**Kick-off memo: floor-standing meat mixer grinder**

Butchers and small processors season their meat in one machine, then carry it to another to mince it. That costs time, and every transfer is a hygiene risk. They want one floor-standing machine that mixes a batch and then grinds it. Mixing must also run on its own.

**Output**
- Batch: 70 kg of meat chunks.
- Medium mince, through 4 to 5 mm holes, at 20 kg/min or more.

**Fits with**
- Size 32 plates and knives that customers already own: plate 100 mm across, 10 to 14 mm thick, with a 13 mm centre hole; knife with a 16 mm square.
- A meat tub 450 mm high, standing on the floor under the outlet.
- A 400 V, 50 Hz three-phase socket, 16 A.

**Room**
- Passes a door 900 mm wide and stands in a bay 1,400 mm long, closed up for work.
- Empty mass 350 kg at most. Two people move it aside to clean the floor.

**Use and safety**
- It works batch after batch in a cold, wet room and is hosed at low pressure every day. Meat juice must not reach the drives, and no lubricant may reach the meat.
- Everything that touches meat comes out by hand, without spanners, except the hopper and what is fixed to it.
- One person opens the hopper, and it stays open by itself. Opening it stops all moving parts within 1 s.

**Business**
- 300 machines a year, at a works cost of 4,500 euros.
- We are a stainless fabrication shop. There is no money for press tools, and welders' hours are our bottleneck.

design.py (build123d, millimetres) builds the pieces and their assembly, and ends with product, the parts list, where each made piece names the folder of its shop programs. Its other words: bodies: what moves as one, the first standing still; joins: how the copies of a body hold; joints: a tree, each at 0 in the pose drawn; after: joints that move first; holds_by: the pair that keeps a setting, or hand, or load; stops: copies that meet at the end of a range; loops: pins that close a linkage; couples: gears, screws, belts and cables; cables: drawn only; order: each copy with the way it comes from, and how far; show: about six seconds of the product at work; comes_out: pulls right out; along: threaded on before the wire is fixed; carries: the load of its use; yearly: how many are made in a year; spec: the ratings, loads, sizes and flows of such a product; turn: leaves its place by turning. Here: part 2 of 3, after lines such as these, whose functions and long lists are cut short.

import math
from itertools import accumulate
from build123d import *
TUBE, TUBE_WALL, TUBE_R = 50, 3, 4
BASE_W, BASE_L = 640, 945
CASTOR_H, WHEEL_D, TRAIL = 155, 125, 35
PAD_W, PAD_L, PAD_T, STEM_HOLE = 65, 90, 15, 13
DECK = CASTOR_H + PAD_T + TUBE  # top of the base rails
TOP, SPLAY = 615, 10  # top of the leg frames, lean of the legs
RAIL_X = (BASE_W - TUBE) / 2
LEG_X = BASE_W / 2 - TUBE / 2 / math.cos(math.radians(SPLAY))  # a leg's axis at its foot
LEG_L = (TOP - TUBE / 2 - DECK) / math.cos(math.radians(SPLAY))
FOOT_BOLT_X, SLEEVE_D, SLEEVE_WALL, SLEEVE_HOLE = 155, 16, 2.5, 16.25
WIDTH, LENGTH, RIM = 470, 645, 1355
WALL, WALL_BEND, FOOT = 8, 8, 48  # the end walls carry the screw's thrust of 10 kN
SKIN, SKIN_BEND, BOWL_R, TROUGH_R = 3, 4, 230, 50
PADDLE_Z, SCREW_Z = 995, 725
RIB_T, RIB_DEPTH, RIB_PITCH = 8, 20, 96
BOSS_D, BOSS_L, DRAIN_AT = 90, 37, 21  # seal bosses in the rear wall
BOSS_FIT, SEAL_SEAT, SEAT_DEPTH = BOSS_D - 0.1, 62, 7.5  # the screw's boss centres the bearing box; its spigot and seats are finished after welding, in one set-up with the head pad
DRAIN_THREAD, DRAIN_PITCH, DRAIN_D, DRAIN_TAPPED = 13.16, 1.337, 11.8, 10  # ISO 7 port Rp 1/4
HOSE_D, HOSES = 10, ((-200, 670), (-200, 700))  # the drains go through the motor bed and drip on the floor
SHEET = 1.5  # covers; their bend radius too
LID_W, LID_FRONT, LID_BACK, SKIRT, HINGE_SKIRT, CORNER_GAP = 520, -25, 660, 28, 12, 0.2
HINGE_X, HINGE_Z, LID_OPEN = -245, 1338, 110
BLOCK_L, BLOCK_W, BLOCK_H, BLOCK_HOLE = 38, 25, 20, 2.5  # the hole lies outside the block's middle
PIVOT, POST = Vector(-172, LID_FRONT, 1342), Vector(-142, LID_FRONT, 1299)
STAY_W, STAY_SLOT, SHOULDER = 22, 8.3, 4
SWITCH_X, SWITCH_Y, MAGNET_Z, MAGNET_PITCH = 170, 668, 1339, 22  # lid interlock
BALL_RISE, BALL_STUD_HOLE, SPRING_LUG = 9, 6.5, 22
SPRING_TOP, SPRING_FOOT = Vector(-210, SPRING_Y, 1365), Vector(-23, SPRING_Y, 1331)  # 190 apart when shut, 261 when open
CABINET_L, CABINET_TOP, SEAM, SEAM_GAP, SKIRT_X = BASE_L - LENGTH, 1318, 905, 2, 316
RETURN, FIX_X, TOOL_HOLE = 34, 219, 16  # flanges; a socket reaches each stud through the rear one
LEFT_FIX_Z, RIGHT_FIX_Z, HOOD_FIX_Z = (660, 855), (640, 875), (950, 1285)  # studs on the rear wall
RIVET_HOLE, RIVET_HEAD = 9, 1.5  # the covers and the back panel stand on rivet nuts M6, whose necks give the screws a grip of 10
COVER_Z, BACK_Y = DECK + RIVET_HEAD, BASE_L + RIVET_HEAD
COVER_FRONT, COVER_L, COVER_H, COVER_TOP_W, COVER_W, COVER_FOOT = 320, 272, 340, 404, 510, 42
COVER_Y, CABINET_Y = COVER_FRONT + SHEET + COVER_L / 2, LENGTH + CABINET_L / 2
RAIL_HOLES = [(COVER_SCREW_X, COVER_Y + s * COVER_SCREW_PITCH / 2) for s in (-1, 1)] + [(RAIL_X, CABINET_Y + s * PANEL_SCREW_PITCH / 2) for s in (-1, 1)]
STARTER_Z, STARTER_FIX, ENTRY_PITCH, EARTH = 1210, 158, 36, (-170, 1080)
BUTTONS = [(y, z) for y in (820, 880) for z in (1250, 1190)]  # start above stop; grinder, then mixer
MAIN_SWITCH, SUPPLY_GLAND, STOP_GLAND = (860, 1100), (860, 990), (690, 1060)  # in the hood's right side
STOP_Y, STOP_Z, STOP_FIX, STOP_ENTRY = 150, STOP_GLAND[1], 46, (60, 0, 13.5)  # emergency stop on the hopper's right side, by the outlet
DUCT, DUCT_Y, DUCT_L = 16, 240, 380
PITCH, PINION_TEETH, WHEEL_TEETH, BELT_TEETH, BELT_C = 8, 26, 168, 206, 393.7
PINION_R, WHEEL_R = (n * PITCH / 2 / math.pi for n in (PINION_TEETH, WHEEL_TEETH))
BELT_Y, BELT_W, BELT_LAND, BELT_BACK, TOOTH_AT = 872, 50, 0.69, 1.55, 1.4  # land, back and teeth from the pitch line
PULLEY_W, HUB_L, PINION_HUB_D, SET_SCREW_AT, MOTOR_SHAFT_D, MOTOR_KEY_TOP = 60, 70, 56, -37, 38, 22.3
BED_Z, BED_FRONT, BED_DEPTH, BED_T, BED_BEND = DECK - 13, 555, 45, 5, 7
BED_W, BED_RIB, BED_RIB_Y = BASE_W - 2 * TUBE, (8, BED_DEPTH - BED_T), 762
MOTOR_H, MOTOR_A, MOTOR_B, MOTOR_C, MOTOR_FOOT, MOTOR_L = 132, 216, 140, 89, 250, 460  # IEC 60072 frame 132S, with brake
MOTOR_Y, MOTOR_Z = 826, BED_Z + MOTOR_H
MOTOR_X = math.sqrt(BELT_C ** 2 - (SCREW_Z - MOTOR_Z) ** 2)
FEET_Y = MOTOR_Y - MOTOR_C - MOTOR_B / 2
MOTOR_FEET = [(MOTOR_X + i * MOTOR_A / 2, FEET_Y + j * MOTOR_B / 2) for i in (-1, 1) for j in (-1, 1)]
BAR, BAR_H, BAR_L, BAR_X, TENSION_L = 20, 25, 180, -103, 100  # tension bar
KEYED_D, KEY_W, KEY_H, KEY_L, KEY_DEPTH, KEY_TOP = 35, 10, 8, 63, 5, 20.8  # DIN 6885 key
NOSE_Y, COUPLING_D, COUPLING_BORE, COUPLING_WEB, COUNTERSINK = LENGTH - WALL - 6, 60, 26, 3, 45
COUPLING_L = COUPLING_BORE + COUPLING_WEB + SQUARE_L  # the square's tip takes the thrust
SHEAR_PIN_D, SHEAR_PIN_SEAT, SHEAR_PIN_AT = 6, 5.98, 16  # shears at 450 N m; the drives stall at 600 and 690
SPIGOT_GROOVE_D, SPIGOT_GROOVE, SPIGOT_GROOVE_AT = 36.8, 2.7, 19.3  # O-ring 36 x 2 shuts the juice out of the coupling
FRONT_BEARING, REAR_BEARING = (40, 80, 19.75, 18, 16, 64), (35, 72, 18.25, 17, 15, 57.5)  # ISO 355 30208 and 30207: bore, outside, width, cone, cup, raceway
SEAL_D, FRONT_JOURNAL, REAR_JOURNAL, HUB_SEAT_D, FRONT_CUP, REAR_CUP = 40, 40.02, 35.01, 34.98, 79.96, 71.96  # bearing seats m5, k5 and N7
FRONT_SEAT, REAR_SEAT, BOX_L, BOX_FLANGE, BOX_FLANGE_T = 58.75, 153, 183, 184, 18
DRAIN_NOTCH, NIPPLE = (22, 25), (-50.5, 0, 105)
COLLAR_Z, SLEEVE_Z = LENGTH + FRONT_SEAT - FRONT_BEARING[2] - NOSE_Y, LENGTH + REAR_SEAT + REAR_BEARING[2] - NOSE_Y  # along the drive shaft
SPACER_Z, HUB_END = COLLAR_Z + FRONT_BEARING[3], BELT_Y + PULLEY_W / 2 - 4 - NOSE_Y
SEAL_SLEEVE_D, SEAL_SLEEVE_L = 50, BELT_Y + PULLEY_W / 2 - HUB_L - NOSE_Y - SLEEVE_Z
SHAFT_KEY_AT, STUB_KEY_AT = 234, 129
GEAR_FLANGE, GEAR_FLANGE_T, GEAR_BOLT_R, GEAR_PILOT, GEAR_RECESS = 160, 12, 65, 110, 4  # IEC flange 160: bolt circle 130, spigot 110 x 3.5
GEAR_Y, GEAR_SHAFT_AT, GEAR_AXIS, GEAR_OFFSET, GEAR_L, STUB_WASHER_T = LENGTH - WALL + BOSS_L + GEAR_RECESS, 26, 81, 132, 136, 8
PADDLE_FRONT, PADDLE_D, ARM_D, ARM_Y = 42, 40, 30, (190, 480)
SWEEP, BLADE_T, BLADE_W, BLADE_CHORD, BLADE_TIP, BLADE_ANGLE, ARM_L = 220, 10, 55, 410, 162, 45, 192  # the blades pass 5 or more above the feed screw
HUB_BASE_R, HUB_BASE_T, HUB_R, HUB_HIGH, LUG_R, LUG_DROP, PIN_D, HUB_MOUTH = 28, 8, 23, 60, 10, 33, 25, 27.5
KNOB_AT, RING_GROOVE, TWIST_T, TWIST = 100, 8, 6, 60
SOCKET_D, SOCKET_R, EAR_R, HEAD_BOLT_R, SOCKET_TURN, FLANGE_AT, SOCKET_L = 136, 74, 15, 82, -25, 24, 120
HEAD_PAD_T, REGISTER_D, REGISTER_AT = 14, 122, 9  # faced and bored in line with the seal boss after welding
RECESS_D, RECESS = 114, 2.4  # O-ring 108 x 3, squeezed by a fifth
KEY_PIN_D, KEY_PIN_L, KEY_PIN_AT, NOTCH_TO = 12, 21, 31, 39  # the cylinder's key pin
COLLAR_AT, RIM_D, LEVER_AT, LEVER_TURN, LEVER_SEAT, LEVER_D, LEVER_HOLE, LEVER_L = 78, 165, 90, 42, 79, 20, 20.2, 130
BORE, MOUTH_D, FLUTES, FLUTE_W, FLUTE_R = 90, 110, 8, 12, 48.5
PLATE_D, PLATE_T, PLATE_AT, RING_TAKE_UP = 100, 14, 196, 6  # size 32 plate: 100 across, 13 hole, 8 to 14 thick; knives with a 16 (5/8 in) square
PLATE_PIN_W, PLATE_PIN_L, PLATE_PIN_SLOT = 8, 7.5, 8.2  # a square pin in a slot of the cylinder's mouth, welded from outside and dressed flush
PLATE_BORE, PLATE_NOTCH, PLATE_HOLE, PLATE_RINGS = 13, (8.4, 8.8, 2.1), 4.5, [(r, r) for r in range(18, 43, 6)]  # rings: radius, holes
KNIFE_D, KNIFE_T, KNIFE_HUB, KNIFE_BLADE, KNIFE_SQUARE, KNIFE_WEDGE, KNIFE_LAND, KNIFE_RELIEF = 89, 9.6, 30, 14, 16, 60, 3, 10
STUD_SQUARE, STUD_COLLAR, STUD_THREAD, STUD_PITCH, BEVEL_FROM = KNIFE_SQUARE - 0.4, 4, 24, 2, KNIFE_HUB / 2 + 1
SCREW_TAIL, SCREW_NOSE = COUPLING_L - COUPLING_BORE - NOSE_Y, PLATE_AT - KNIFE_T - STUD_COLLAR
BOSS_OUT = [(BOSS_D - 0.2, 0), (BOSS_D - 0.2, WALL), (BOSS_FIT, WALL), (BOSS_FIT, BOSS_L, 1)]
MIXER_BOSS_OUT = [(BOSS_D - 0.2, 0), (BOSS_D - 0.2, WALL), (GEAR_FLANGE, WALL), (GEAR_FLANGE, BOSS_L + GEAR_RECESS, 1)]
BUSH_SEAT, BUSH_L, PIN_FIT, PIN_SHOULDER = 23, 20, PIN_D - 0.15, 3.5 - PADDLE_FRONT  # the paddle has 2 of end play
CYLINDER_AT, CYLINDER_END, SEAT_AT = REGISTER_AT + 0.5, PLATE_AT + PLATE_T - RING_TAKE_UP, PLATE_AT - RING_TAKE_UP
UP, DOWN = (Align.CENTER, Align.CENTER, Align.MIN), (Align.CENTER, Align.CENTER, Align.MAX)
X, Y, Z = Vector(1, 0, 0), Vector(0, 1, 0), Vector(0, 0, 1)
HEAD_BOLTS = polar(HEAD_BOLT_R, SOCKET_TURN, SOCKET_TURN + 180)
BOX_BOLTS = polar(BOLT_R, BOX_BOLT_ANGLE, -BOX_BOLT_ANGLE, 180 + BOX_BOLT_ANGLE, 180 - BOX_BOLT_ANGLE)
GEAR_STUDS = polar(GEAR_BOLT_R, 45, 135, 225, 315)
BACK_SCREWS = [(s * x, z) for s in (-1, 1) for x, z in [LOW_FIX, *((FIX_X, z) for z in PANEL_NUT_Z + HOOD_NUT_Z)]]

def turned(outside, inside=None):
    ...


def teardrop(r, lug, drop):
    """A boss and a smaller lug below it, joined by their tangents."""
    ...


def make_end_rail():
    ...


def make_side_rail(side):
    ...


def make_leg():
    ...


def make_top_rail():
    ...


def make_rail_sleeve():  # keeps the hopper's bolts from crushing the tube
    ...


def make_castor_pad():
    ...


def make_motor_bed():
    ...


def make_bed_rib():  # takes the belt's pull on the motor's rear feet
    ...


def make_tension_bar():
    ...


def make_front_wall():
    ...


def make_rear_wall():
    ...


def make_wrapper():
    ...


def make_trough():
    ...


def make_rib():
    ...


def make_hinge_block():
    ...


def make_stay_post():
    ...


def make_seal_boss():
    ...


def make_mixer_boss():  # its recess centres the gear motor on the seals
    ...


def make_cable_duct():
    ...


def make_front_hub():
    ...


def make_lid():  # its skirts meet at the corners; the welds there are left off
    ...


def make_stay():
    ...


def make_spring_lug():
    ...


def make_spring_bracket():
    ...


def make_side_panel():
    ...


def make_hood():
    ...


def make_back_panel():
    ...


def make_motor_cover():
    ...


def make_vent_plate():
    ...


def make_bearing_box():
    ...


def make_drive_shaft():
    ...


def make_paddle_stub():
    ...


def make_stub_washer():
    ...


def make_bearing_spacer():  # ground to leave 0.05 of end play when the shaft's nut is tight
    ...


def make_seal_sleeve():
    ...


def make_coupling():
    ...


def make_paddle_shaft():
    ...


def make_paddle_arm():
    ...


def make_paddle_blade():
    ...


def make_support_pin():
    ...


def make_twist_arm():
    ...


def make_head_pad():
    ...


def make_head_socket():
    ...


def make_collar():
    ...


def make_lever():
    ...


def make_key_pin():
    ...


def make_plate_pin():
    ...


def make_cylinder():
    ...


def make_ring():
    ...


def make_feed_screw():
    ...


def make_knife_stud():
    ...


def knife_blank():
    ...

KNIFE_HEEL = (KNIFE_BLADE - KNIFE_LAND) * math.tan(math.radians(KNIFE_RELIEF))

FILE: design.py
def make_knife():  # only its hub and the narrow lands behind its edges lie on the plate, at z = 0
    run = KNIFE_T / math.tan(math.radians(KNIFE_WEDGE))
    with BuildPart() as knife:
        extrude(knife_blank(), KNIFE_T, dir=-Z)
        for turn in range(0, 360, 90):
            with BuildSketch(Rot(0, 0, turn) * Plane.YZ.offset(BEVEL_FROM).location):
                Polygon((KNIFE_BLADE / 2, 0), (KNIFE_BLADE / 2 - run, -KNIFE_T), (KNIFE_BLADE / 2, -KNIFE_T), align=None)
                Polygon((KNIFE_BLADE / 2 - KNIFE_LAND, 0), (-KNIFE_BLADE / 2, 0), (-KNIFE_BLADE / 2, -KNIFE_HEEL), align=None)
            extrude(amount=KNIFE_D / 2, mode=Mode.SUBTRACT)
    return knife.part

def make_plate():
    with BuildPart() as plate:
        with BuildSketch():
            Circle(PLATE_D / 2)
            Circle(PLATE_BORE / 2, mode=Mode.SUBTRACT)
            for r, count in PLATE_RINGS:
                with PolarLocations(r, count):
                    Circle(PLATE_HOLE / 2, mode=Mode.SUBTRACT)
            with Locations((0, PLATE_D / 2)):
                RectangleRounded(*PLATE_NOTCH, mode=Mode.SUBTRACT)  # notch for the cylinder's pin
        extrude(amount=PLATE_T)
    return plate.part


# ---------------------------------------------------------------- bought parts
HEX = {6: (10, 4, 5.2), 8: (13, 5.3, 6.8), 10: (16, 6.4, 8.4), 12: (18, 7.5, 10.8), 24: (36, 15, 21.5)}  # across flats, bolt head, nut


def hexagon(flats, height, bore=0):
    with BuildPart() as part:
        add(turned([(flats * 1.155, 0, flats * 0.07), (flats * 1.155, height, flats * 0.07)], bore and [(bore, 0), (bore, height)]))
        with BuildSketch():
            RegularPolygon(flats / 2, 6, major_radius=False)
        extrude(amount=height, mode=Mode.INTERSECT)
    return part.part


def make_washer(bore, d, t):
    return turned([(d, 0), (d, t)], [(bore, 0), (bore, t)])


def make_bolt(m, length):
    with BuildPart() as bolt:
        add(hexagon(*HEX[m][:2]))
        add(turned([(m, -length, 0.6), (m, 0)]))
    return bolt.part


def make_socket_screw(outline, key, depth):
    with BuildPart() as screw:
        add(turned(outline))
        with BuildSketch(Plane.XY.offset(outline[-1][1])):
            RegularPolygon(key / 2, 6, major_radius=False)
        extrude(amount=-depth, mode=Mode.SUBTRACT)
    return screw.part


def make_button_screw(m, length):
    return make_socket_screw([(m, -length, 0.6), (m, 0), (1.75 * m, 0), (1.75 * m, 0.08 * m), (1.4 * m, 0.35 * m), (0.75 * m, 0.55 * m)], 0.6 * m, 0.3 * m)


def make_nut(m, nylon=0):
    flats, _, height = HEX[m]
    with BuildPart() as nut:
        add(hexagon(flats, height, m))
        if nylon:
            add(turned([(0.94 * flats, height - 0.5), (0.94 * flats, height + nylon, 0.7)], [(m, height - 0.5), (m, height + nylon)]))
    return nut.part


def make_flange_nut():
    with BuildPart() as nut:
        add(hexagon(10, 6, 6))
        add(make_washer(6, 14.2, 1.2))
    return nut.part


def make_dome_nut():
    with BuildPart() as nut:
        add(hexagon(18, 9.6))
        Cylinder(8.55, 15.45, align=UP)
        with Locations((0, 0, 15.45)):
            Sphere(8.55)
        Cylinder(6, 14.4, align=UP, mode=Mode.SUBTRACT)
    return nut.part


def make_weld_stud():
    return turned([(7.5, 0), (7.5, 1), (6, 1), (6, 12, 0.6)])


def make_shear_pin():  # m6, pressed into the coupling
    return turned([(SHEAR_PIN_D + 0.01, 0, 0.8), (SHEAR_PIN_D + 0.01, COUPLING_D, 0.8)])


def make_cup(d, outside, width, cone, cup, race):  # its back is at z = 0
    return turned([(outside, 0, 1), (outside, cup)], [(race, 0), (race + cup / 2, cup)])


def make_cone(d, outside, width, cone, cup, race):
    rollers = [(race - 0.1 + z / 2, z) for z in (width - cone, cup)]
    return turned([*rollers, (d + 17, cup), (d + 17, width)], [(d, width - cone), (d, width, 1)])


def make_grease_nipple():
    with BuildPart() as nipple:
        add(turned([(8, -5.5, 0.6), (8, 0), (4.9, 0), (4.9, 5.8), (6.5, 6.8), (6.5, 7.9), (3.2, 10.5)]))
        add(hexagon(9, 3))
    return nipple.part


def make_drain_fitting():
    with BuildPart() as fitting:
        add(turned([(DRAIN_THREAD, -7, 0.8), (DRAIN_THREAD, 0), (16.8, 0), (16.8, 21, 1), (13, 21), (13, 24)], [(7.5, -7), (7.5, 3), (HOSE_D, 3), (HOSE_D, 24)]))
        add(hexagon(17, 5.5, 12))
    return fitting.part


def make_ball_stud():  # the ball's middle is the origin
    with BuildPart() as stud:
        add(turned([(6, -BALL_RISE - 10, 0.6), (6, -BALL_RISE), (4.3, -BALL_RISE), (4.3, 0)]))
        add(Pos(0, 0, -BALL_RISE) * hexagon(8, 3))
        Sphere(4)
    return stud.part


def ball_socket(shank):
    """The gas spring's socket, open toward -z, on a shank along x."""
    with BuildPart() as end:
        add(turned([(13, -2.4), (13, 5.6, 1)]))
        add(Rot(0, 90, 0) * shank)
        Sphere(4.1, mode=Mode.SUBTRACT)
    return end.part


def make_spring_tube():
    return ball_socket(turned([(8, 5), (8, 16), (15, 16, 2), (15, 146, 1)], [(0, 5), (0, 22), (6.2, 22), (6.2, 146)]))


def make_spring_rod():
    return ball_socket(turned([(8, 5), (8, 16), (6, 16), (6, 141)]))


def make_rivet_nut():  # without the collar that setting folds behind the wall
    return turned([(RIVET_HOLE, -14, 0.4), (RIVET_HOLE, 0), (13, 0), (13, RIVET_HEAD)], [(6, -14), (6, -7.5), (7.2, -7.5), (7.2, RIVET_HEAD)])

def make_key():
    with BuildPart() as key:
        with BuildSketch(Plane.YZ.offset(KEYED_D / 2 - KEY_DEPTH)):
            SlotOverall(KEY_L, KEY_W, rotation=90)
        extrude(amount=KEY_H)
    return key.part


def make_lip_seal(d, outer, w):
    return turned([(outer + 0.3, 0, 0.5), (outer + 0.3, w)], [(d, 0), (d, 1), (d + 3, 2), (d - 2.2, 0.7 * w), (d + 3, w)])  # rim and lip as moulded


def make_thumb_screw():
    with BuildPart() as screw:
        add(turned([(6, -16, 0.6), (6, 0), (12, 0), (12, 10), (24, 10, 0.6), (24, 15, 0.6)]))
        with Locations((0, 0, 12.5)), PolarLocations(12, 36):
            Box(0.8, 0.8, 5, rotation=(0, 0, 45), mode=Mode.SUBTRACT)
    return screw.part


def make_ball_knob():
    with BuildPart() as knob:
        with Locations((0, 0, 13)):
            Sphere(16)
        split(bisect_by=Plane.XY)
        Cylinder(4, 16, align=UP, mode=Mode.SUBTRACT)
    return knob.part


AXLE = Location((TRAIL, 0, WHEEL_D / 2 - CASTOR_H), (90, 0, 0))


def make_castor_head():
    return turned([(18, -11), (18, -8.6), (12, -8.6), (12, -5), (60, -5), (60, 0, 2), (12, 0), (12, 25, 1)])


def make_castor_fork(brake):
    z = AXLE.position.Z
    with BuildPart() as fork:
        with Locations((0, 0, -5.2)):
            Cylinder(35, 3, align=DOWN)
            Box(TRAIL + 11, 52, 3, align=(Align.MIN, Align.CENTER, Align.MAX))
            Hole(6.1)
        for y in (-26, 23):
            with BuildSketch(Plane.XZ.offset(y)):
                with BuildLine():
                    Polyline((TRAIL + 11, z), (TRAIL + 11, -6), (-22, -6), (-22, -14))
                    RadiusArc((-22, -14), (TRAIL - 11, z), 110)
                    ThreePointArc((TRAIL - 11, z), (TRAIL, z - 11), (TRAIL + 11, z))
                make_face()
            extrude(amount=3, dir=-Y)
        with Locations(AXLE):
            Cylinder(5, 60)
        if brake:  # rocking pedal on the axle's end
            with Locations((TRAIL - 8, -28, z - 4)):
                Box(80, 4, 18)
                with Locations((-32, -7, 7)):
                    Box(16, 14, 4)
    return fork.part


def make_castor_wheel():
    with BuildPart() as wheel:
        with Locations(AXLE):
            Cylinder(WHEEL_D / 2, 42)
            fillet(wheel.edges().filter_by(GeomType.CIRCLE), 9)
            Cylinder(45, 42, mode=Mode.SUBTRACT)
            Cylinder(45, 30)
            Cylinder(14, 45.6)
            Hole(5.1)
    return wheel.part


def make_motor():  # the shaft points along z from its shoulder; the feet lie toward +y
    with BuildPart() as motor:
        add(turned([(258, -MOTOR_L, 12), (258, -282), (226, -282), (226, -66), (248, -66), (248, -14, 10), (104, -14), (104, -1)], [(38.2, -MOTOR_L), (38.2, -200.5), (101, -200.5), (101, -139.5), (38.2, -139.5), (38.2, -1)]))
        with Locations((0, 0, -174)), PolarLocations(116, 36):
            Box(26, 4, 216)  # fins
        with Locations((0, -143, -110)):
            Box(120, 90, 120)  # terminal box
        with Locations((0, MOTOR_H, -MOTOR_C - MOTOR_B / 2)):
            with GridLocations(MOTOR_FOOT - 58, 0, 2, 1):
                Box(58, 16, MOTOR_B + 36, align=(Align.CENTER, Align.MAX, Align.CENTER))
            with GridLocations(155, 0, 2, 1):
                Box(20, 68, MOTOR_B + 36, align=(Align.CENTER, Align.MAX, Align.CENTER))
            with Locations(Plane.XZ), GridLocations(MOTOR_A, MOTOR_B, 2, 2):
                Cylinder(6, 34, mode=Mode.SUBTRACT)
    return motor.part


def make_motor_shaft():
    with BuildPart() as shaft:
        add(turned([(38, 5 - MOTOR_L), (38, -200), (100, -200), (100, -140), (38, -140), (38, 80, 2)]))
        with Locations((18, 0, 40)):
            Box(KEY_H, KEY_W, 70)
    return shaft.part


def grooved(r, teeth):
    with BuildSketch() as disc:
        Circle(r - BELT_LAND)
        with PolarLocations(r - TOOTH_AT, teeth):
            Circle(2.9, mode=Mode.SUBTRACT)
    return disc.sketch


def make_motor_pulley():  # the belt's middle is z = 0
    w = PULLEY_W / 2
    with BuildPart() as pulley:
        add(turned([(PINION_HUB_D, -w - 14, 1), (PINION_HUB_D, -w), (70, -w), (70, 2 - w), (PINION_HUB_D, 2 - w), (PINION_HUB_D, w - 2), (70, w - 2), (70, w)]))
        extrude(grooved(PINION_R, PINION_TEETH), w - 2, both=True)
        Hole(MOTOR_SHAFT_D / 2)
        Box(MOTOR_KEY_TOP, KEY_W, 2 * PULLEY_W, align=(Align.MIN, Align.CENTER, Align.CENTER), mode=Mode.SUBTRACT)
        with Locations(Location((0, PINION_HUB_D / 2, SET_SCREW_AT), (-90, 0, 0))):
            Hole(3, PINION_HUB_D / 2)  # M6
    return pulley.part


def make_screw_pulley():
    w = PULLEY_W / 2
    with BuildPart() as pulley:
        extrude(grooved(WHEEL_R, WHEEL_TEETH), w, both=True)
        Hole(199)
        with BuildSketch():
            Circle(200)
            with PolarLocations(125, 6):
                Circle(55, mode=Mode.SUBTRACT)
        extrude(amount=6, both=True)
        add(turned([(80, w - HUB_L, 2), (80, w, 2)]))
        Hole(KEYED_D / 2)
        Box(KEY_TOP, KEY_W, 2 * HUB_L, align=(Align.MIN, Align.CENTER, Align.CENTER), mode=Mode.SUBTRACT)
    return pulley.part


WRAP = math.asin((WHEEL_R - PINION_R) / BELT_C)
RUN = BELT_C * math.cos(WRAP) / PITCH  # pitches in each straight run


def belt_teeth():
    """The motor's pulley turns about the origin, the screw's about x = BELT_C."""
    a, wrap, small, large = math.degrees(WRAP), WHEEL_TEETH * (0.5 + WRAP / math.pi), PINION_R - TOOTH_AT, WHEEL_R - TOOTH_AT
    for s in range(BELT_TEETH):
        if s < RUN:
            yield Vector(s * PITCH, small).rotate(Axis.Z, a)
        elif s < RUN + wrap:
            yield BELT_C * X + (large * Y).rotate(Axis.Z, a - (s - RUN) * 360 / WHEEL_TEETH)
        elif s < 2 * RUN + wrap:
            yield Vector((2 * RUN + wrap - s) * PITCH, -small).rotate(Axis.Z, -a)
        else:
            yield (small * Y).rotate(Axis.Z, a + (BELT_TEETH - s) * 360 / PINION_TEETH)


def make_belt():
    with BuildPart() as belt:
        with BuildSketch():
            with Locations(Location((BELT_C, 0, 0), (0, 0, -90))):
                add(teardrop(WHEEL_R + BELT_BACK, PINION_R + BELT_BACK, BELT_C))
                add(teardrop(WHEEL_R - BELT_LAND, PINION_R - BELT_LAND, BELT_C), mode=Mode.SUBTRACT)
            with Locations(*belt_teeth()):
                Circle(2.55)
        extrude(amount=BELT_W / 2, both=True)
    return belt.part


def make_gear_motor():  # output along z from the flange's face; the motor hangs toward +y
    end, spigot = GEAR_L - 8, GEAR_PILOT - 0.02
    with BuildPart() as unit:
        add(turned([(spigot, -3.5, 1), (spigot, 0), (GEAR_FLANGE, 0), (GEAR_FLANGE, GEAR_FLANGE_T), (100, GEAR_FLANGE_T), (100, 34), (190, 34, 10), (190, end, 10)],
                   [(80, -3.5), (80, GEAR_SHAFT_AT - 1), (50.2, GEAR_SHAFT_AT - 1), (50.2, GEAR_AXIS - 15.2), (91, GEAR_AXIS - 15.2), (91, GEAR_AXIS + 15.2), (50.2, GEAR_AXIS + 15.2), (50.2, end)]))
        with Locations((GEAR_OFFSET - 15, 25, GEAR_AXIS)):
            Box(130, 200, 92)
        with Locations(Location((GEAR_OFFSET, 125, GEAR_AXIS), (-90, 0, 0))):
            add(turned([(140, 0), (140, 165), (156, 165), (156, 240, 10)]))
            with Locations((0, 0, 90)), PolarLocations(72, 24):
                Box(12, 3, 150)
            with Locations((-85, 0, 48)):
                Box(50, 80, 80)  # terminal box
        with Locations(*[(x, y, GEAR_FLANGE_T) for x, y in GEAR_STUDS]):
            Hole(4.5, GEAR_FLANGE_T)
    return unit.part


def make_hollow_shaft():
    with BuildPart() as shaft:
        add(turned([(50, GEAR_SHAFT_AT), (50, GEAR_AXIS - 15), (90, GEAR_AXIS - 15), (90, GEAR_AXIS + 15), (50, GEAR_AXIS + 15), (50, GEAR_L)], [(KEYED_D, GEAR_SHAFT_AT), (KEYED_D, GEAR_L)]))
        Box(KEY_TOP, KEY_W, GEAR_L, align=(Align.MIN, Align.CENTER, Align.MIN), mode=Mode.SUBTRACT)
    return shaft.part


def make_starter():
    with BuildPart() as box:
        Box(280, 170, 130, align=UP)
        fillet(box.edges().filter_by(Axis.Z), 8)
        Box(2 * STARTER_FIX + 24, 30, 4, align=UP)
        with GridLocations(2 * STARTER_FIX, 0, 2, 1):
            Hole(4)
        with Locations(*[Location((0, (k - 1.5) * ENTRY_PITCH, 90), (0, 90, 0)) for k in range(4)]):
            Cylinder(12, 320)  # cable glands
    return box.part


def make_button_barrel():
    with BuildPart() as barrel:
        add(turned([(22, -24), (22, 0), (29.5, 0), (29.5, 11, 2.2)]))
        with Locations((0, 0, 1)):
            Cylinder(11.4, 10, align=UP, mode=Mode.SUBTRACT)
    return barrel.part


def make_contact_block(width, height):  # clips on the barrel and clamps the panel
    with BuildPart() as block:
        with Locations((0, 0, -SHEET)):
            Box(width, height, 50, align=DOWN)
            Hole(11, 23)
    return block.part


def make_switch_plate():
    with BuildPart() as plate:
        Box(64, 64, 6, align=UP)
        fillet(plate.edges().filter_by(Axis.Z), 4)
        Cylinder(11, 24, align=DOWN)
        with Locations((0, 0, 6)):
            Hole(5.1, 16)
    return plate.part


def make_switch_knob():
    with BuildPart() as knob:
        add(turned([(10, -9.9), (10, 6.1), (44, 6.1), (44, 12, 1)]))
        with BuildSketch(Plane.XY.offset(12)):
            SlotOverall(44, 11, rotation=90)
        extrude(amount=20)
        with Locations(Location((0, 12, 22), (0, 90, 0))):
            Hole(4)  # for the padlock
    return knob.part


def make_stop_box():
    with BuildPart() as box:
        Box(68, 68, 53, align=UP)
        fillet(box.edges().filter_by(Axis.Z), 6)
        Box(24, 2 * STOP_FIX + 22, 4, align=UP)
        with GridLocations(0, 2 * STOP_FIX, 1, 2):
            Hole(4)
        with Locations(Location(STOP_ENTRY, (0, 90, 0))):
            Cylinder(11, 30, align=DOWN)  # cable gland
        Cylinder(14.75, 64, align=UP)
        with Locations((0, 0, 64)):
            Hole(10.1, 20)
    return box.part


def make_stop_head():
    return turned([(20, 49), (20, 73), (40, 73, 1), (40, 92, 6)])


def make_gland(m, cable):
    with BuildPart() as gland:
        add(hexagon(m + 5, 7, cable))
        add(turned([(m, -10), (m, 0), (m + 4, 0), (m + 4, m + 5, 5)], [(cable, -10), (cable, m + 5)]))
    return gland.part


def make_duct_grommet():
    with BuildPart() as grommet:
        Box(DUCT - 2 * SHEET + 0.2, DUCT - 2 * SHEET + 0.2, 10, align=DOWN)
        Box(DUCT - 1, DUCT - 1, 3, align=UP)
        Hole(3.5)
    return grommet.part


def make_lid_switch():
    with BuildPart() as switch:
        add(hexagon(24, 4))
        add(turned([(18, -35), (18, 9, 1)]))
    return switch.part


def make_magnet():
    with BuildPart() as magnet:
        Box(36, 16, 14, align=UP)
        with GridLocations(MAGNET_PITCH, 0, 2, 1):
            Cylinder(2, 9, align=UP, mode=Mode.SUBTRACT)
    return magnet.part


def make_earth_lug():
    with BuildPart() as lug:
        add(make_washer(6.4, 12, 0.8))
        with Locations((13, 0, 0)):
            Box(16, 5, 0.8, align=UP)
    return lug.part


def fore(x, y, z):
    """A place whose z points forward."""
    return Location((x, y, z), (90, 0, 0))


def aft(x, y, z):
    """A place whose z points backward."""
    return Location((x, y, z), (-90, 0, 0))


def aside(y, z, x=WIDTH / 2):
    """A place on the right side, whose z points outward and whose y upward."""
    return Location((x, y, z), (0, 90, 90))


def placed(origin, x, y):
    return Plane(origin, x_dir=x, z_dir=Vector(x).cross(Vector(y))).location


FLIP = Rot(180, 0, 0)
HEAD, FRONT_HUB = fore(0, 0, SCREW_Z), fore(0, 0, PADDLE_Z)
BELT_TURN = math.degrees(math.atan2(MOTOR_Z - SCREW_Z, -MOTOR_X))
PINION_TURN = BELT_TURN + 90 + math.degrees(WRAP)  # the belt's teeth lie in the grooves of both pulleys
SCREW_TURN = PINION_TURN + RUN % 1 * 360 / WHEEL_TEETH
CASTORS = [Location((i * (BASE_W - PAD_W) / 2, y, CASTOR_H), (0, 0, turn)) for y, turn in ((PAD_L / 2, 90), (BASE_L - PAD_L / 2, -90)) for i in (-1, 1)]
BUTTON_PLACES, STOP = [aside(*at) for at in BUTTONS], aside(STOP_Y, STOP_Z, BOWL_R)
DRAINS = [Location((0, LENGTH - WALL + DRAIN_AT, z - rows[-1][0] / 2), (180, 0, 0)) for z, rows in ((SCREW_Z, BOSS_OUT), (PADDLE_Z, MIXER_BOSS_OUT))]
STUD_PLACES = [(s * FIX_X, z) for s, heights in ((-1, LEFT_FIX_Z), (1, RIGHT_FIX_Z)) for z in heights + HOOD_FIX_Z]

if __name__ == "__main__":
    spindle = aft(0, 0, SCREW_Z) * Rot(0, 0, SCREW_TURN)  # in these, z is the product's y
    worm = spindle * FLIP
    paddle = aft(0, 0, PADDLE_Z)
    rotor = aft(MOTOR_X, 0, MOTOR_Z) * Rot(0, 0, PINION_TURN)
    pinion = rotor * Pos(0, 0, BELT_Y)
    collar = HEAD * Rot(0, 0, LEVER_TURN)
    keyed = HEAD * Rot(0, 0, SOCKET_TURN)
    arms = [Location((0, y, PADDLE_Z), (0, turn, 0)) for y, turn in zip(ARM_Y, (0, 180))]
    lean = math.radians(SPLAY)
    frames = (TUBE / 2, LENGTH - TUBE / 2)
    foot_bolts = [(s * FOOT_BOLT_X, y) for y in frames for s in (-1, 1)]
    hinges = [fore(HINGE_X, LID_FRONT + SHEET + 0.5, HINGE_Z), aft(HINGE_X, LID_BACK - SHEET - 0.5, HINGE_Z)]
    shafts = [spindle, paddle]
    front_bearing, rear_bearing = spindle * Pos(0, 0, LENGTH + FRONT_SEAT) * FLIP, spindle * Pos(0, 0, LENGTH + REAR_SEAT)
    spring_top, spring_foot = Plane(SPRING_TOP, SPRING_FOOT - SPRING_TOP, Y).location, Plane(SPRING_FOOT, SPRING_TOP - SPRING_FOOT, -Y).location
    lip_seal, head_washer = make_lip_seal(SEAL_D, SEAL_SEAT, 7), make_washer(13, 24, 2.5)
    bolt = {m: make_bolt(10, m) for m in (35, 80, TENSION_L)}
    nut, lock_nut, washer = make_nut(10), make_nut(10, 3), make_washer(10.5, 20, 2)
    coupling, lever, arm, blade, leg, pad = make_coupling(), make_lever(), make_paddle_arm(), make_paddle_blade(), make_leg(), make_castor_pad()
    short_stud, flange_nut = make_weld_stud(), make_flange_nut()
    shoulder_screw = make_socket_screw([(6, -11, 0.6), (6, 0), (8, 0), (8, SHOULDER), (13, SHOULDER), (13, SHOULDER + 4, 1)], 4, 3)
    castor_head, castor_wheel, button = make_castor_head(), make_castor_wheel(), turned([(22.5, 5.2), (22.5, 11, 0.8)])
    assembly = Compound(children=[
        placed((-RAIL_X, BASE_L / 2, DECK - TUBE / 2), Y, -X) * make_side_rail(-1),  # Left rail-1
        placed((RAIL_X, BASE_L / 2, DECK - TUBE / 2), -Y, X) * make_side_rail(1),  # Right rail-1
        *[placed((0, y, DECK - TUBE / 2), s * X, s * Y) * make_end_rail() for s, y in ((-1, TUBE / 2), (1, BASE_L - TUBE / 2))],  # End rail
        *[placed((s * LEG_X, y, DECK), (-s * math.sin(lean), 0, math.cos(lean)), (s * math.cos(lean), 0, math.sin(lean))) * Pos(LEG_L / 2, 0, 0) * leg for y in frames for s in (-1, 1)],  # Leg
        *[fore(0, y, TOP - TUBE / 2) * make_top_rail() for y in frames],  # Top rail
        *[Pos(*p, TOP - TUBE) * make_rail_sleeve() for p in foot_bolts],  # Rail sleeve
        *[place * pad for place in CASTORS],  # Castor pad
        Pos(0, BED_FRONT, BED_Z) * make_motor_bed(),  # Motor bed-1
        Pos(0, BED_RIB_Y, BED_Z - BED_T - BED_RIB[1] / 2) * make_bed_rib(),  # Bed rib-1
        Pos(BAR_X, FEET_Y, BED_Z + BAR_H / 2) * make_tension_bar(),  # Tension bar-1
        *[place * castor_head for place in CASTORS[:2]],  # Front castor head
        *[place * make_castor_fork(True) for place in CASTORS[:2]],  # Front castor fork
        *[place * castor_wheel for place in CASTORS[:2]],  # Front castor wheel
        *[place * castor_head for place in CASTORS[2:]],  # Rear castor head
        *[place * make_castor_fork(False) for place in CASTORS[2:]],  # Rear castor fork
        *[place * castor_wheel for place in CASTORS[2:]],  # Rear castor wheel

        Pos(0, 0, TOP) * make_front_wall(),  # Front wall-1
        Pos(0, LENGTH, TOP) * make_rear_wall(),  # Rear wall-1
        *[Location((0, LENGTH / 2, PADDLE_Z), (0, 0, turn)) * make_wrapper() for turn in (180, 0)],  # Wrapper
        Pos(0, LENGTH / 2, SCREW_Z) * make_trough(),  # Trough-1
        *[Pos(0, 0, PADDLE_Z + s * RIB_PITCH / 2) * make_rib() for s in (-1, 1)],  # Rib
        *[place * Pos(BLOCK_HOLE, 0, 0) * make_hinge_block() for place in hinges],  # Hinge block
        fore(POST.X, 0, POST.Z) * make_stay_post(),  # Stay post-1
        FRONT_HUB * make_front_hub(),  # Front hub-1
        HEAD * make_head_pad(),  # Head pad-1
        aft(BOWL_R + DUCT / 2, DUCT_Y, STOP_Z) * make_cable_duct(),  # Cable duct-1
        *[way(BOWL_R + DUCT / 2, y, STOP_Z) * make_duct_grommet() for way, y in ((fore, DUCT_Y), (aft, DUCT_Y + DUCT_L))],  # Duct grommet
        aft(0, LENGTH - WALL, SCREW_Z) * make_seal_boss(),  # Seal boss-1
        aft(0, LENGTH - WALL, PADDLE_Z) * make_mixer_boss(),  # Mixer boss-1
        *[fore(0, LENGTH - WALL + SEAT_DEPTH, z) * lip_seal for z in (SCREW_Z, PADDLE_Z)],  # Lip seal
        *[aft(0, LENGTH - WALL + BOSS_L - SEAT_DEPTH, z) * lip_seal for z in (SCREW_Z, PADDLE_Z)],  # Lip seal
        *[place * make_drain_fitting() for place in DRAINS],  # Drain fitting
        *[aft(x, LENGTH, z) * short_stud for x, z in STUD_PLACES + [(-STARTER_FIX, STARTER_Z), (STARTER_FIX, STARTER_Z), EARTH]],  # Short stud
        *[STOP * Pos(0, s * STOP_FIX) * short_stud for s in (-1, 1)],  # Short stud
        *[Pos(*p, TOP + WALL) * bolt[80] for p in foot_bolts],  # Hopper bolt
        *[Pos(*p, TOP - TUBE) * FLIP * lock_nut for p in foot_bolts],  # Lock nut

        aft(MOTOR_X, MOTOR_Y, MOTOR_Z) * make_motor(),  # Grinding motor-1
        rotor * Pos(0, 0, MOTOR_Y) * make_motor_shaft(),  # Grinding motor shaft-1
        pinion * make_motor_pulley(),  # Motor pulley-1
        pinion * aft(0, MOTOR_SHAFT_D / 2 + 8, SET_SCREW_AT) * make_socket_screw([(6, -8, 0.6), (6, 0)], 3, 3),  # Set screw-1
        *[Pos(*p, BED_Z - BED_T - 2) * FLIP * bolt[35] for p in MOTOR_FEET],  # Motor bolt
        *[Pos(*p, BED_Z - BED_T - 2) * washer for p in MOTOR_FEET],  # Washer
        *[Pos(*p, BED_Z + 16) * lock_nut for p in MOTOR_FEET],  # Lock nut
        *[Location((MOTOR_X - MOTOR_FOOT / 2 - TENSION_L, FEET_Y + s * MOTOR_B / 2, BED_Z + BAR_H / 2), (0, -90, 0)) * bolt[TENSION_L] for s in (-1, 1)],  # Tension bolt
        *[Location((BAR_X - BAR / 2, FEET_Y + s * MOTOR_B / 2, BED_Z + BAR_H / 2), (0, -90, 0)) * nut for s in (-1, 1)],  # Jam nut
        aft(MOTOR_X, BELT_Y, MOTOR_Z) * Rot(0, 0, BELT_TURN) * make_belt(),  # Belt-1
        aft(0, LENGTH, SCREW_Z) * make_bearing_box(),  # Bearing box-1

        *[fore(x, LENGTH - WALL, SCREW_Z + z) * make_socket_screw([(10, -25, 0.6), (10, 0), (16, 0), (16, 10, 1)], 8, 5.5) for x, z in BOX_BOLTS],  # Box screw
        aft(0, LENGTH, SCREW_Z) * Location(NIPPLE, (0, -90, 0)) * make_grease_nipple(),  # Grease nipple-1
        front_bearing * make_cup(*FRONT_BEARING),  # Front bearing cup-1
        front_bearing * make_cone(*FRONT_BEARING),  # Front bearing cone-1
        rear_bearing * make_cup(*REAR_BEARING),  # Bearing cup-1
        rear_bearing * make_cone(*REAR_BEARING),  # Bearing cone-1
        spindle * Pos(0, 0, NOSE_Y + SPACER_Z) * make_bearing_spacer(),  # Bearing spacer-1
        spindle * Pos(0, 0, NOSE_Y + SLEEVE_Z) * make_seal_sleeve(),  # Seal sleeve-1
        aft(0, LENGTH + BOX_L - 8, SCREW_Z) * make_lip_seal(SEAL_SLEEVE_D, 72, 8),  # Grease seal-1
        spindle * Pos(0, 0, NOSE_Y) * make_drive_shaft(),  # Drive shaft-1
        *[place * Pos(0, 0, NOSE_Y + at) * make_key() for place, at in zip(shafts, (SHAFT_KEY_AT, STUB_KEY_AT))],  # Key
        spindle * Pos(0, 0, BELT_Y) * make_screw_pulley(),  # Screw pulley-1
        spindle * Pos(0, 0, BELT_Y + PULLEY_W / 2) * make_washer(25, 44, 4),  # Shaft washer-1
        spindle * Pos(0, 0, BELT_Y + PULLEY_W / 2 + 4) * make_nut(24, 7),  # Shaft nut-1

        paddle * Pos(0, 0, GEAR_Y) * make_gear_motor(),  # Mixing gear motor-1
        paddle * Pos(0, 0, GEAR_Y) * make_hollow_shaft(),  # Mixing gear motor shaft-1
        *[paddle * Pos(*p, GEAR_Y + GEAR_FLANGE_T + 10) * turned([(8, -35, 0.6), (8, 0, 0.6)]) for p in GEAR_STUDS],  # Gear motor stud
        *[paddle * Pos(*p, GEAR_Y + GEAR_FLANGE_T) * make_nut(8, 2.4) for p in GEAR_STUDS],  # Gear motor nut
        paddle * Pos(0, 0, NOSE_Y) * make_paddle_stub(),  # Paddle stub-1
        paddle * Pos(0, 0, GEAR_Y + GEAR_L) * make_stub_washer(),  # Stub washer-1
        paddle * Pos(0, 0, GEAR_Y + GEAR_L + STUB_WASHER_T) * make_bolt(12, 30),  # Stub bolt-1
        *[place * Pos(0, 0, -SCREW_TAIL - SPIGOT_GROOVE_AT - SPIGOT_GROOVE / 2) * Torus((PADDLE_D + SPIGOT_GROOVE_D) / 4, 1) for place in shafts],  # Coupling seal
        *[place * Pos(0, 0, NOSE_Y - COUPLING_L) * coupling for place in shafts],  # Coupling
        *[place * Location((-COUPLING_D / 2, 0, NOSE_Y - COUPLING_L + SHEAR_PIN_AT), (0, 90, 0)) * make_shear_pin() for place in shafts],  # Shear pin
        paddle * Pos(0, 0, PADDLE_FRONT) * make_paddle_shaft(),  # Paddle shaft-1
        *[place * arm for place in arms],  # Paddle arm
        *[place * Rot(0, 0, s * BLADE_ANGLE) * Rot(90, 0, 0) * blade for place, s in zip(arms, (1, -1))],  # Paddle blade
        fore(0, PADDLE_FRONT, PADDLE_Z) * turned([(BUSH_SEAT + 0.08, -BUSH_L, 0.7), (BUSH_SEAT + 0.08, 0), (30, 0), (30, 1.5)], [(20.1, -BUSH_L), (20.1, 1.5, 1)]),  # Paddle bush-1
        FRONT_HUB * make_support_pin(),  # Support pin-1
        FRONT_HUB * Pos(0, 0, RING_GROOVE + 1.7) * Torus(11.5, 1.25),  # Pin seal-1
        FRONT_HUB * Pos(0, 0, HUB_HIGH) * make_twist_arm(),  # Twist arm-1
        FRONT_HUB * Pos(0, 0, KNOB_AT) * make_ball_knob(),  # Ball knob-1
        FRONT_HUB * Pos(0, -LUG_DROP, HUB_HIGH + TWIST_T) * make_thumb_screw(),  # Thumb screw-1

        HEAD * Pos(0, 0, REGISTER_AT + RECESS / 2) * Torus(RECESS_D / 2 - 1.5, 1.5),  # Head seal-1
        HEAD * make_head_socket(),  # Head socket-1
        keyed * fore(0, SOCKET_D / 2, KEY_PIN_AT) * make_key_pin(),  # Key pin-1
        *[HEAD * Pos(*p, z) * head_washer for z in (-WALL - 2.5, FLANGE_AT) for p in HEAD_BOLTS],  # Head washer
        *[HEAD * Pos(*p, -WALL - 2.5) * FLIP * make_bolt(12, 50) for p in HEAD_BOLTS],  # Head bolt
        *[HEAD * Pos(*p, FLANGE_AT + 2.5) * make_dome_nut() for p in HEAD_BOLTS],  # Dome nut
        keyed * make_cylinder(),  # Cylinder-1
        keyed * fore(0, MOUTH_D / 2, CYLINDER_END - PLATE_PIN_W / 2) * make_plate_pin(),  # Plate pin-1
        collar * make_collar(),  # Collar-1
        *[collar * Location((s * LEVER_SEAT, 0, LEVER_AT), (0, s * 90, 0)) * lever for s in (-1, 1)],  # Lever
        worm * make_feed_screw(),  # Feed screw-1
        worm * Pos(0, 0, SCREW_NOSE) * make_knife_stud(),  # Knife stud-1
        worm * Location((0, 0, PLATE_AT), (0, 0, 45)) * make_knife(),  # Knife-1
        keyed * Pos(0, 0, PLATE_AT) * make_plate(),  # Plate-1
        HEAD * make_ring(),  # Ring-1

        Pos(0, 0, RIM) * make_lid(),  # Lid-1
        placed(PIVOT - 0.5 * Y, POST - PIVOT, (POST - PIVOT).cross(Y)) * make_stay(),  # Stay-1
        *[place * shoulder_screw for place in (*hinges, fore(*POST), fore(*PIVOT))],  # Shoulder screw
        aft(*(PIVOT + SHEET * Y)) * make_nut(6, 1.8),  # Pivot nut-1
        aft(SWITCH_X, LID_BACK, MAGNET_Z) * make_magnet(),  # Lid magnet-1
        *[fore(SWITCH_X + s * MAGNET_PITCH / 2, LID_BACK - SHEET, MAGNET_Z) * make_button_screw(4, 8) for s in (-1, 1)],  # Magnet screw
        aft(*(SPRING_TOP - (BALL_RISE + SKIN) * Y)) * make_spring_lug(),  # Spring lug-1
        fore(*(SPRING_FOOT + (BALL_RISE + SKIN) * Y)) * make_spring_bracket(),  # Spring bracket-1
        spring_top * make_ball_stud(),  # Gas spring tube stud-1
        spring_top * make_spring_tube(),  # Gas spring tube-1
        spring_foot * make_spring_rod(),  # Gas spring rod-1
        spring_foot * make_ball_stud(),  # Gas spring rod stud-1
        *[place * Pos(0, 0, -BALL_RISE - SKIN) * FLIP * make_nut(6, 1.8) for place in (spring_top, spring_foot)],  # Pivot nut

        *[Location((0, CABINET_Y, 0), (0, 0, 90 - s * 90)) * make_side_panel() for s in (-1, 1)],  # Side panel
        Pos(0, CABINET_Y, CABINET_TOP) * make_hood(),  # Hood-1
        Pos(0, BACK_Y + SHEET / 2, 0) * make_back_panel(),  # Back panel-1
        Pos(0, COVER_Y, COVER_Z) * make_motor_cover(),  # Motor cover-1
        Pos(0, COVER_FRONT + SHEET / 2, COVER_Z) * make_vent_plate(),  # Vent plate-1
        *[aft(x, BACK_Y + SHEET, z) * make_button_screw(6, 16) for x, z in BACK_SCREWS],  # Back screw
        *[Pos(s * x, y, DECK) * make_rivet_nut() for s in (-1, 1) for x, y in RAIL_HOLES],  # Rivet nut
        *[aft(x, BASE_L, z) * make_rivet_nut() for x, z in BACK_SCREWS],  # Rivet nut
        *[Pos(s * x, y, COVER_Z + SHEET) * make_button_screw(6, 16) for s in (-1, 1) for x, y in RAIL_HOLES],  # Cover screw
        *[aft(x, LENGTH + SHEET, z) * flange_nut for x, z in STUD_PLACES],  # Flange nut
        *[aft(s * STARTER_FIX, LENGTH + 4, STARTER_Z) * flange_nut for s in (-1, 1)],  # Flange nut
        aft(EARTH[0], LENGTH + 1.8, EARTH[1]) * flange_nut,  # Flange nut-11
        *[STOP * Pos(0, s * STOP_FIX, 4) * flange_nut for s in (-1, 1)],  # Flange nut
        aft(EARTH[0], LENGTH + 1, EARTH[1]) * Rot(0, 0, -90) * make_earth_lug(),  # Earth lug-1
        aft(0, LENGTH, STARTER_Z) * make_starter(),  # Starter box-1
        *[place * make_button_barrel() for place in BUTTON_PLACES[::2]],  # Start barrel
        *[place * button for place in BUTTON_PLACES[::2]],  # Start button
        *[place * make_button_barrel() for place in BUTTON_PLACES[1::2]],  # Stop barrel
        *[place * button for place in BUTTON_PLACES[1::2]],  # Stop button
        *[place * make_contact_block(30, 40) for place in BUTTON_PLACES[::2]],  # Start contact block
        *[place * make_contact_block(30, 40) for place in BUTTON_PLACES[1::2]],  # Stop contact block
        Pos(SWITCH_X, SWITCH_Y, CABINET_TOP) * make_lid_switch(),  # Lid switch-1
        Pos(SWITCH_X, SWITCH_Y, CABINET_TOP - SHEET) * FLIP * hexagon(24, 4, 18),  # Switch nut-1
        STOP * make_stop_box(),  # Emergency stop box-1
        STOP * make_stop_head(),  # Emergency stop head-1
        aside(*MAIN_SWITCH) * make_switch_plate(),  # Main switch plate-1
        aside(*MAIN_SWITCH) * make_switch_knob(),  # Main switch knob-1
        aside(*MAIN_SWITCH) * make_contact_block(58, 58),  # Main switch block-1
        aside(*SUPPLY_GLAND) * make_gland(25, 14),  # Cable gland-1
        aside(*SUPPLY_GLAND, WIDTH / 2 - SHEET) * FLIP * hexagon(32, 6, 25),  # Gland nut-1
        aside(*STOP_GLAND) * make_gland(20, 7),  # Small gland-1
        aside(*STOP_GLAND, WIDTH / 2 - SHEET) * FLIP * hexagon(26, 6, 20),  # Small gland nut-1
    ])


def made(name, material="stainless steel 304", finish="brushed stainless steel", **more):
    return {name: {"folder": name.lower().replace(" ", "_"), "material": material, "finish": finish, **more}}


def bought(name, sold_as, material="stainless steel 304", finish="stainless steel", **more):
    return {name: {"bought": sold_as, "material": material, "finish": finish, **more}}


def thread(male, d, pitch, start, end, x=0):
    return {"male": male, "d": d, "pitch": pitch, "from": [x, 0, start], "to": [x, 0, end]}


def copies(name, *numbers):
    return [f"{name}-{n}" for n in (numbers if len(numbers) > 1 else range(1, numbers[0] + 1))]


def put(names, way, travel, **more):
    return {"put": [names] if isinstance(names, str) else names, "from": way, "travel": travel, **more}


def slip(names, *path):
    return {"put": [names] if isinstance(names, str) else names, "path": path}


def radial(angle):
    """A direction as seen from the front."""
    return X.rotate(Axis.Y, -angle)


def wire(d, finish, *through):
    return {"d": d, "finish": finish, "through": [["frame", point, way] for point, way in through]}


def entry(side, k, shift=0):
    """The starter box's glands, counted from below."""
    return (side * 160, GLAND_Y + shift, STARTER_Z + (k - 1.5) * ENTRY_PITCH)


BRIGHT = "polished stainless steel"
MOTOR = "three-phase brake motor 5.5 kW (7.5 hp), 400 V, 1450 rpm, frame 132S on feet, spring-applied brake 32 N m, IP55"  # stops the screw in 0.3 s
GEAR_MOTOR = "helical-worm gear motor 0.75 kW, 400 V, 24 rpm, 250 N m, hollow shaft 35, flange 160 with spigot 110, IP55"
BEARING = {"Front bearing": "taper roller bearing 30208, 40 x 80 x 19.75", "Bearing": "taper roller bearing 30207, 35 x 72 x 18.25"}
STARTER = ("twin direct-on-line starter 400 V, 5.5 + 0.75 kW, with fuses, self-resetting overloads, 24 V control transformer, brake rectifier, "
           "and a two-channel safety relay for lid and emergency stop that drops two monitored contactors in series, IP65")
EMERGENCY_STOP = "emergency stop station 68 x 68 with lugs and gland, 40 mm latching head, 2 NC, 24 V, IP65"
ISOLATOR = "main switch 32 A, 400 V, 3-pole, padlockable, 22 mm mounting, plate 64 x 64, IP65"
GAS_SPRING = "stainless gas spring 120 N, stroke 100, 265 long, tube 15, rod 6, ball studs M6"  # weak enough to leave the shut lid flat on the rim and over its switch
CASTOR = {"Front": "heavy swivel castor 125 x 42, stem M12 x 25, side brake, 200 kg", "Rear": "heavy swivel castor 125 x 42, stem M12 x 25, 200 kg"}  # a full machine that rocks on two puts 183 kg on each
BUTTON = {"Start": "industrial push button 22 mm, momentary, flush, 1 NO, 24 V", "Stop": "industrial push button 22 mm, momentary, flush, 1 NC, 24 V"}
CASTOR_NAMES = [(f"{end} castor", n) for end in CASTOR for n in (1, 2)]
BUTTON_NAMES = [(kind, n) for n in (1, 2) for kind in BUTTON]
LEFT, RIGHT, FRONT, BACK, ABOVE, BELOW = (-1, 0, 0), (1, 0, 0), (0, -1, 0), (0, 1, 0), (0, 0, 1), (0, 0, -1)
GLAND_Y = LENGTH + 90  # of the starter box
RIVET_NUTS = {"Left rail-1": copies("Rivet nut", 4), "Right rail-1": copies("Rivet nut", 5, 6, 7, 8), "Side panel-1": copies("Rivet nut", 9, 10, 11),
              "Side panel-2": copies("Rivet nut", 14, 15, 16), "Hood-1": copies("Rivet nut", 12, 13, 17, 18)}

pieces = {}
for name in ("Left rail", "Right rail", "End rail", "Leg", "Top rail", "Rail sleeve", "Castor pad", "Motor bed", "Bed rib", "Tension bar", "Front wall", "Rear wall", "Wrapper", "Trough", "Rib", "Hinge block", "Stay post",
             "Front hub", "Head pad", "Cable duct", "Seal boss", "Mixer boss", "Lid", "Stay", "Spring lug", "Spring bracket", "Side panel", "Hood", "Back panel", "Motor cover", "Vent plate", "Stub washer"):
    pieces |= made(name)
for name in ("Coupling", "Paddle shaft", "Paddle arm", "Paddle blade", "Support pin", "Twist arm", "Head socket", "Collar", "Cylinder", "Ring", "Lever", "Key pin", "Plate pin"):
    pieces |= made(name, finish=BRIGHT)
for (name, sold_as), (cup, cone) in zip(BEARING.items(), ((140, 280), (110, 220))):
    pieces |= bought(f"{name} cup", sold_as, "bearing steel 100Cr6", "ground steel", grams=cup) | bought(f"{name} cone", sold_as, "bearing steel 100Cr6", "ground steel", grams=cone)
for end in ("tube", "rod"):
    pieces |= bought(f"Gas spring {end} stud", GAS_SPRING, grams=6, threads=[thread(True, 6, 1, -BALL_RISE, -BALL_RISE - 10)])
for end, sold_as in CASTOR.items():
    pieces |= bought(f"{end} castor head", sold_as, "zinc steel", "zinc steel", grams=120, threads=[thread(True, 12, 1.75, 0, 25)])
    pieces |= bought(f"{end} castor fork", sold_as, "zinc steel", "zinc steel", grams=330) | bought(f"{end} castor wheel", sold_as, "rubber", "black rubber", grams=400)
for (kind, sold_as), colour in zip(BUTTON.items(), ("green", "red")):
    pieces |= bought(f"{kind} barrel", sold_as, "pa66", "black plastic", grams=12) | bought(f"{kind} button", sold_as, "pc", f"{colour} plastic", grams=3)
    pieces |= bought(f"{kind} contact block", sold_as, "pa66", "grey plastic", grams=22)
# Gear motor studs, stub bolt, box screws, set screw, shoulder screws, castor stems and knob go in with threadlocker
pieces |= {name: {"bought": size, "finish": "stainless steel"} for name, size in {
    "Hopper bolt": "ISO4017 M10x80", "Tension bolt": "ISO4017 M10x100", "Motor bolt": "ISO4017 M10x35", "Head bolt": "ISO4017 M12x50", "Stub bolt": "ISO4017 M12x30", "Box screw": "ISO4762 M10x25",
    "Lock nut": "ISO7040 M10", "Jam nut": "ISO4032 M10", "Gear motor nut": "ISO7040 M8", "Shaft nut": "ISO7040 M24", "Pivot nut": "ISO7040 M6", "Dome nut": "DIN1587 M12",
    "Washer": "ISO7089 M10", "Head washer": "ISO7089 M12", "Shaft washer": "ISO7089 M24", "Gear motor stud": "ROD M8x35", "Set screw": "ISO4026 M6x8",
    "Back screw": "ISO7380 M6x16", "Cover screw": "ISO7380 M6x16", "Magnet screw": "ISO7380 M4x8"}.items()}

product = {
    "name": "Meat mixer grinder",
    "yearly": 300,
    "pieces": {
        **pieces,
        **made("Bearing box", "cast iron", "grey paint"),
        **made("Drive shaft", "stainless steel 420", "ground steel"),
        **made("Paddle stub", "stainless steel 420", "ground steel"),
        **made("Bearing spacer", "mild steel S235", "blackened steel"),
        **made("Seal sleeve", "stainless steel 420", "ground steel"),
        **made("Feed screw", finish=BRIGHT, threads=[thread(False, STUD_THREAD, STUD_PITCH, SCREW_NOSE, SCREW_NOSE - 30)]),

        **made("Knife stud", "stainless steel 420", "ground steel", threads=[thread(True, STUD_THREAD, STUD_PITCH, -5, -25)]),
        **made("Knife", "stainless steel 420", "ground steel"),
        **made("Plate", "stainless steel 420", "dark grey steel"),
        **bought("Grinding motor", MOTOR, "aluminium", "grey paint", grams=44000),
        **bought("Grinding motor shaft", MOTOR, "steel C45", "steel", grams=7000),
        **bought("Mixing gear motor", GEAR_MOTOR, "aluminium", "grey paint", grams=21000),
        **bought("Mixing gear motor shaft", GEAR_MOTOR, "steel C45", "steel", grams=2000),
        **bought("Belt", "timing belt HTD 8M, 50 wide, endless, 1648 long, 206 teeth", "rubber", "black rubber", grams=400),
        **bought("Motor pulley", "timing pulley HTD 8M, 26 teeth, 50 mm belt, flanged, bore 38, keyway", "steel C45", "blackened steel", grams=900,
                 threads=[{"male": False, "d": 6, "pitch": 1, "from": [0, PINION_HUB_D / 2, SET_SCREW_AT], "to": [0, MOTOR_SHAFT_D / 2, SET_SCREW_AT]}]),
        **bought("Screw pulley", "timing pulley HTD 8M, 168 teeth, 50 mm belt, bore 35, keyway", "cast iron", "blackened steel", grams=14000),
        **bought("Key", "parallel key DIN6885 A 10 x 8 x 63, steel C45", "steel C45", "bright steel", grams=38),
        **bought("Grease nipple", "straight grease nipple M8 x 1, stainless", grams=4, threads=[thread(True, 8, 1, 0, -5.5)]),
        **bought("Drain fitting", "push-in fitting R1/4, 10 mm tube, straight", "brass", "nickel", grams=29, threads=[thread(True, DRAIN_THREAD, DRAIN_PITCH, 0, -7)]),
        **bought("Gas spring tube", GAS_SPRING, grams=70),
        **bought("Gas spring rod", GAS_SPRING, finish=BRIGHT, grams=36),
        **bought("Lip seal", "rotary shaft seal 40 x 62 x 7, type AS, food-grade nbr, stainless spring", "rubber NBR", "black rubber", grams=27),
        **bought("Grease seal", "double-lip grease seal 50 x 72 x 8, nbr", "rubber NBR", "black rubber", grams=38),
        **bought("Pin seal", "ORING 20x2.5", "rubber NBR", "black rubber"),
        **bought("Head seal", "ORING 108x3", "rubber NBR", "black rubber"),
        **bought("Coupling seal", "ORING 36x2", "rubber NBR", "black rubber"),
        **bought("Shear pin", "parallel pin ISO 2338 6 m6 x 60, stainless A1", "stainless steel 303", grams=13),
        **bought("Rivet nut", "blind rivet nut M6, flat head, sheet 0.5-3, stainless A2", grams=4, threads=[thread(False, 6, 1, -7.5, -14)]),
        **bought("Paddle bush", "flanged plain bush 20 x 23 x 21.5, flange 30, food-grade plastic", "acetal (POM)", "white plastic", grams=4),
        **bought("Short stud", "weld stud M6 x 12, ISO 13918 PT, stainless A2", grams=3, threads=[thread(True, 6, 1, 1, 12)]),
        **bought("Flange nut", "serrated flange nut M6, DIN 6923, stainless A2", grams=3, threads=[thread(False, 6, 1, 0, 6)]),
        **bought("Shoulder screw", "shoulder screw 8 x 4, M6, hardened stainless 416", "stainless steel 420", grams=8, threads=[thread(True, 6, 1, 0, -11)]),
        **bought("Thumb screw", "knurled thumb screw M6 x 16, with collar, head 24 x 15", grams=28, threads=[thread(True, 6, 1, 0, -16)]),
        **bought("Ball knob", "ball knob DIN 319 32, M8, stainless", finish=BRIGHT, grams=125, threads=[thread(False, 8, 1.25, 0, 16)]),
        **bought("Starter box", STARTER, "ABS V0", "light grey plastic", grams=5200),
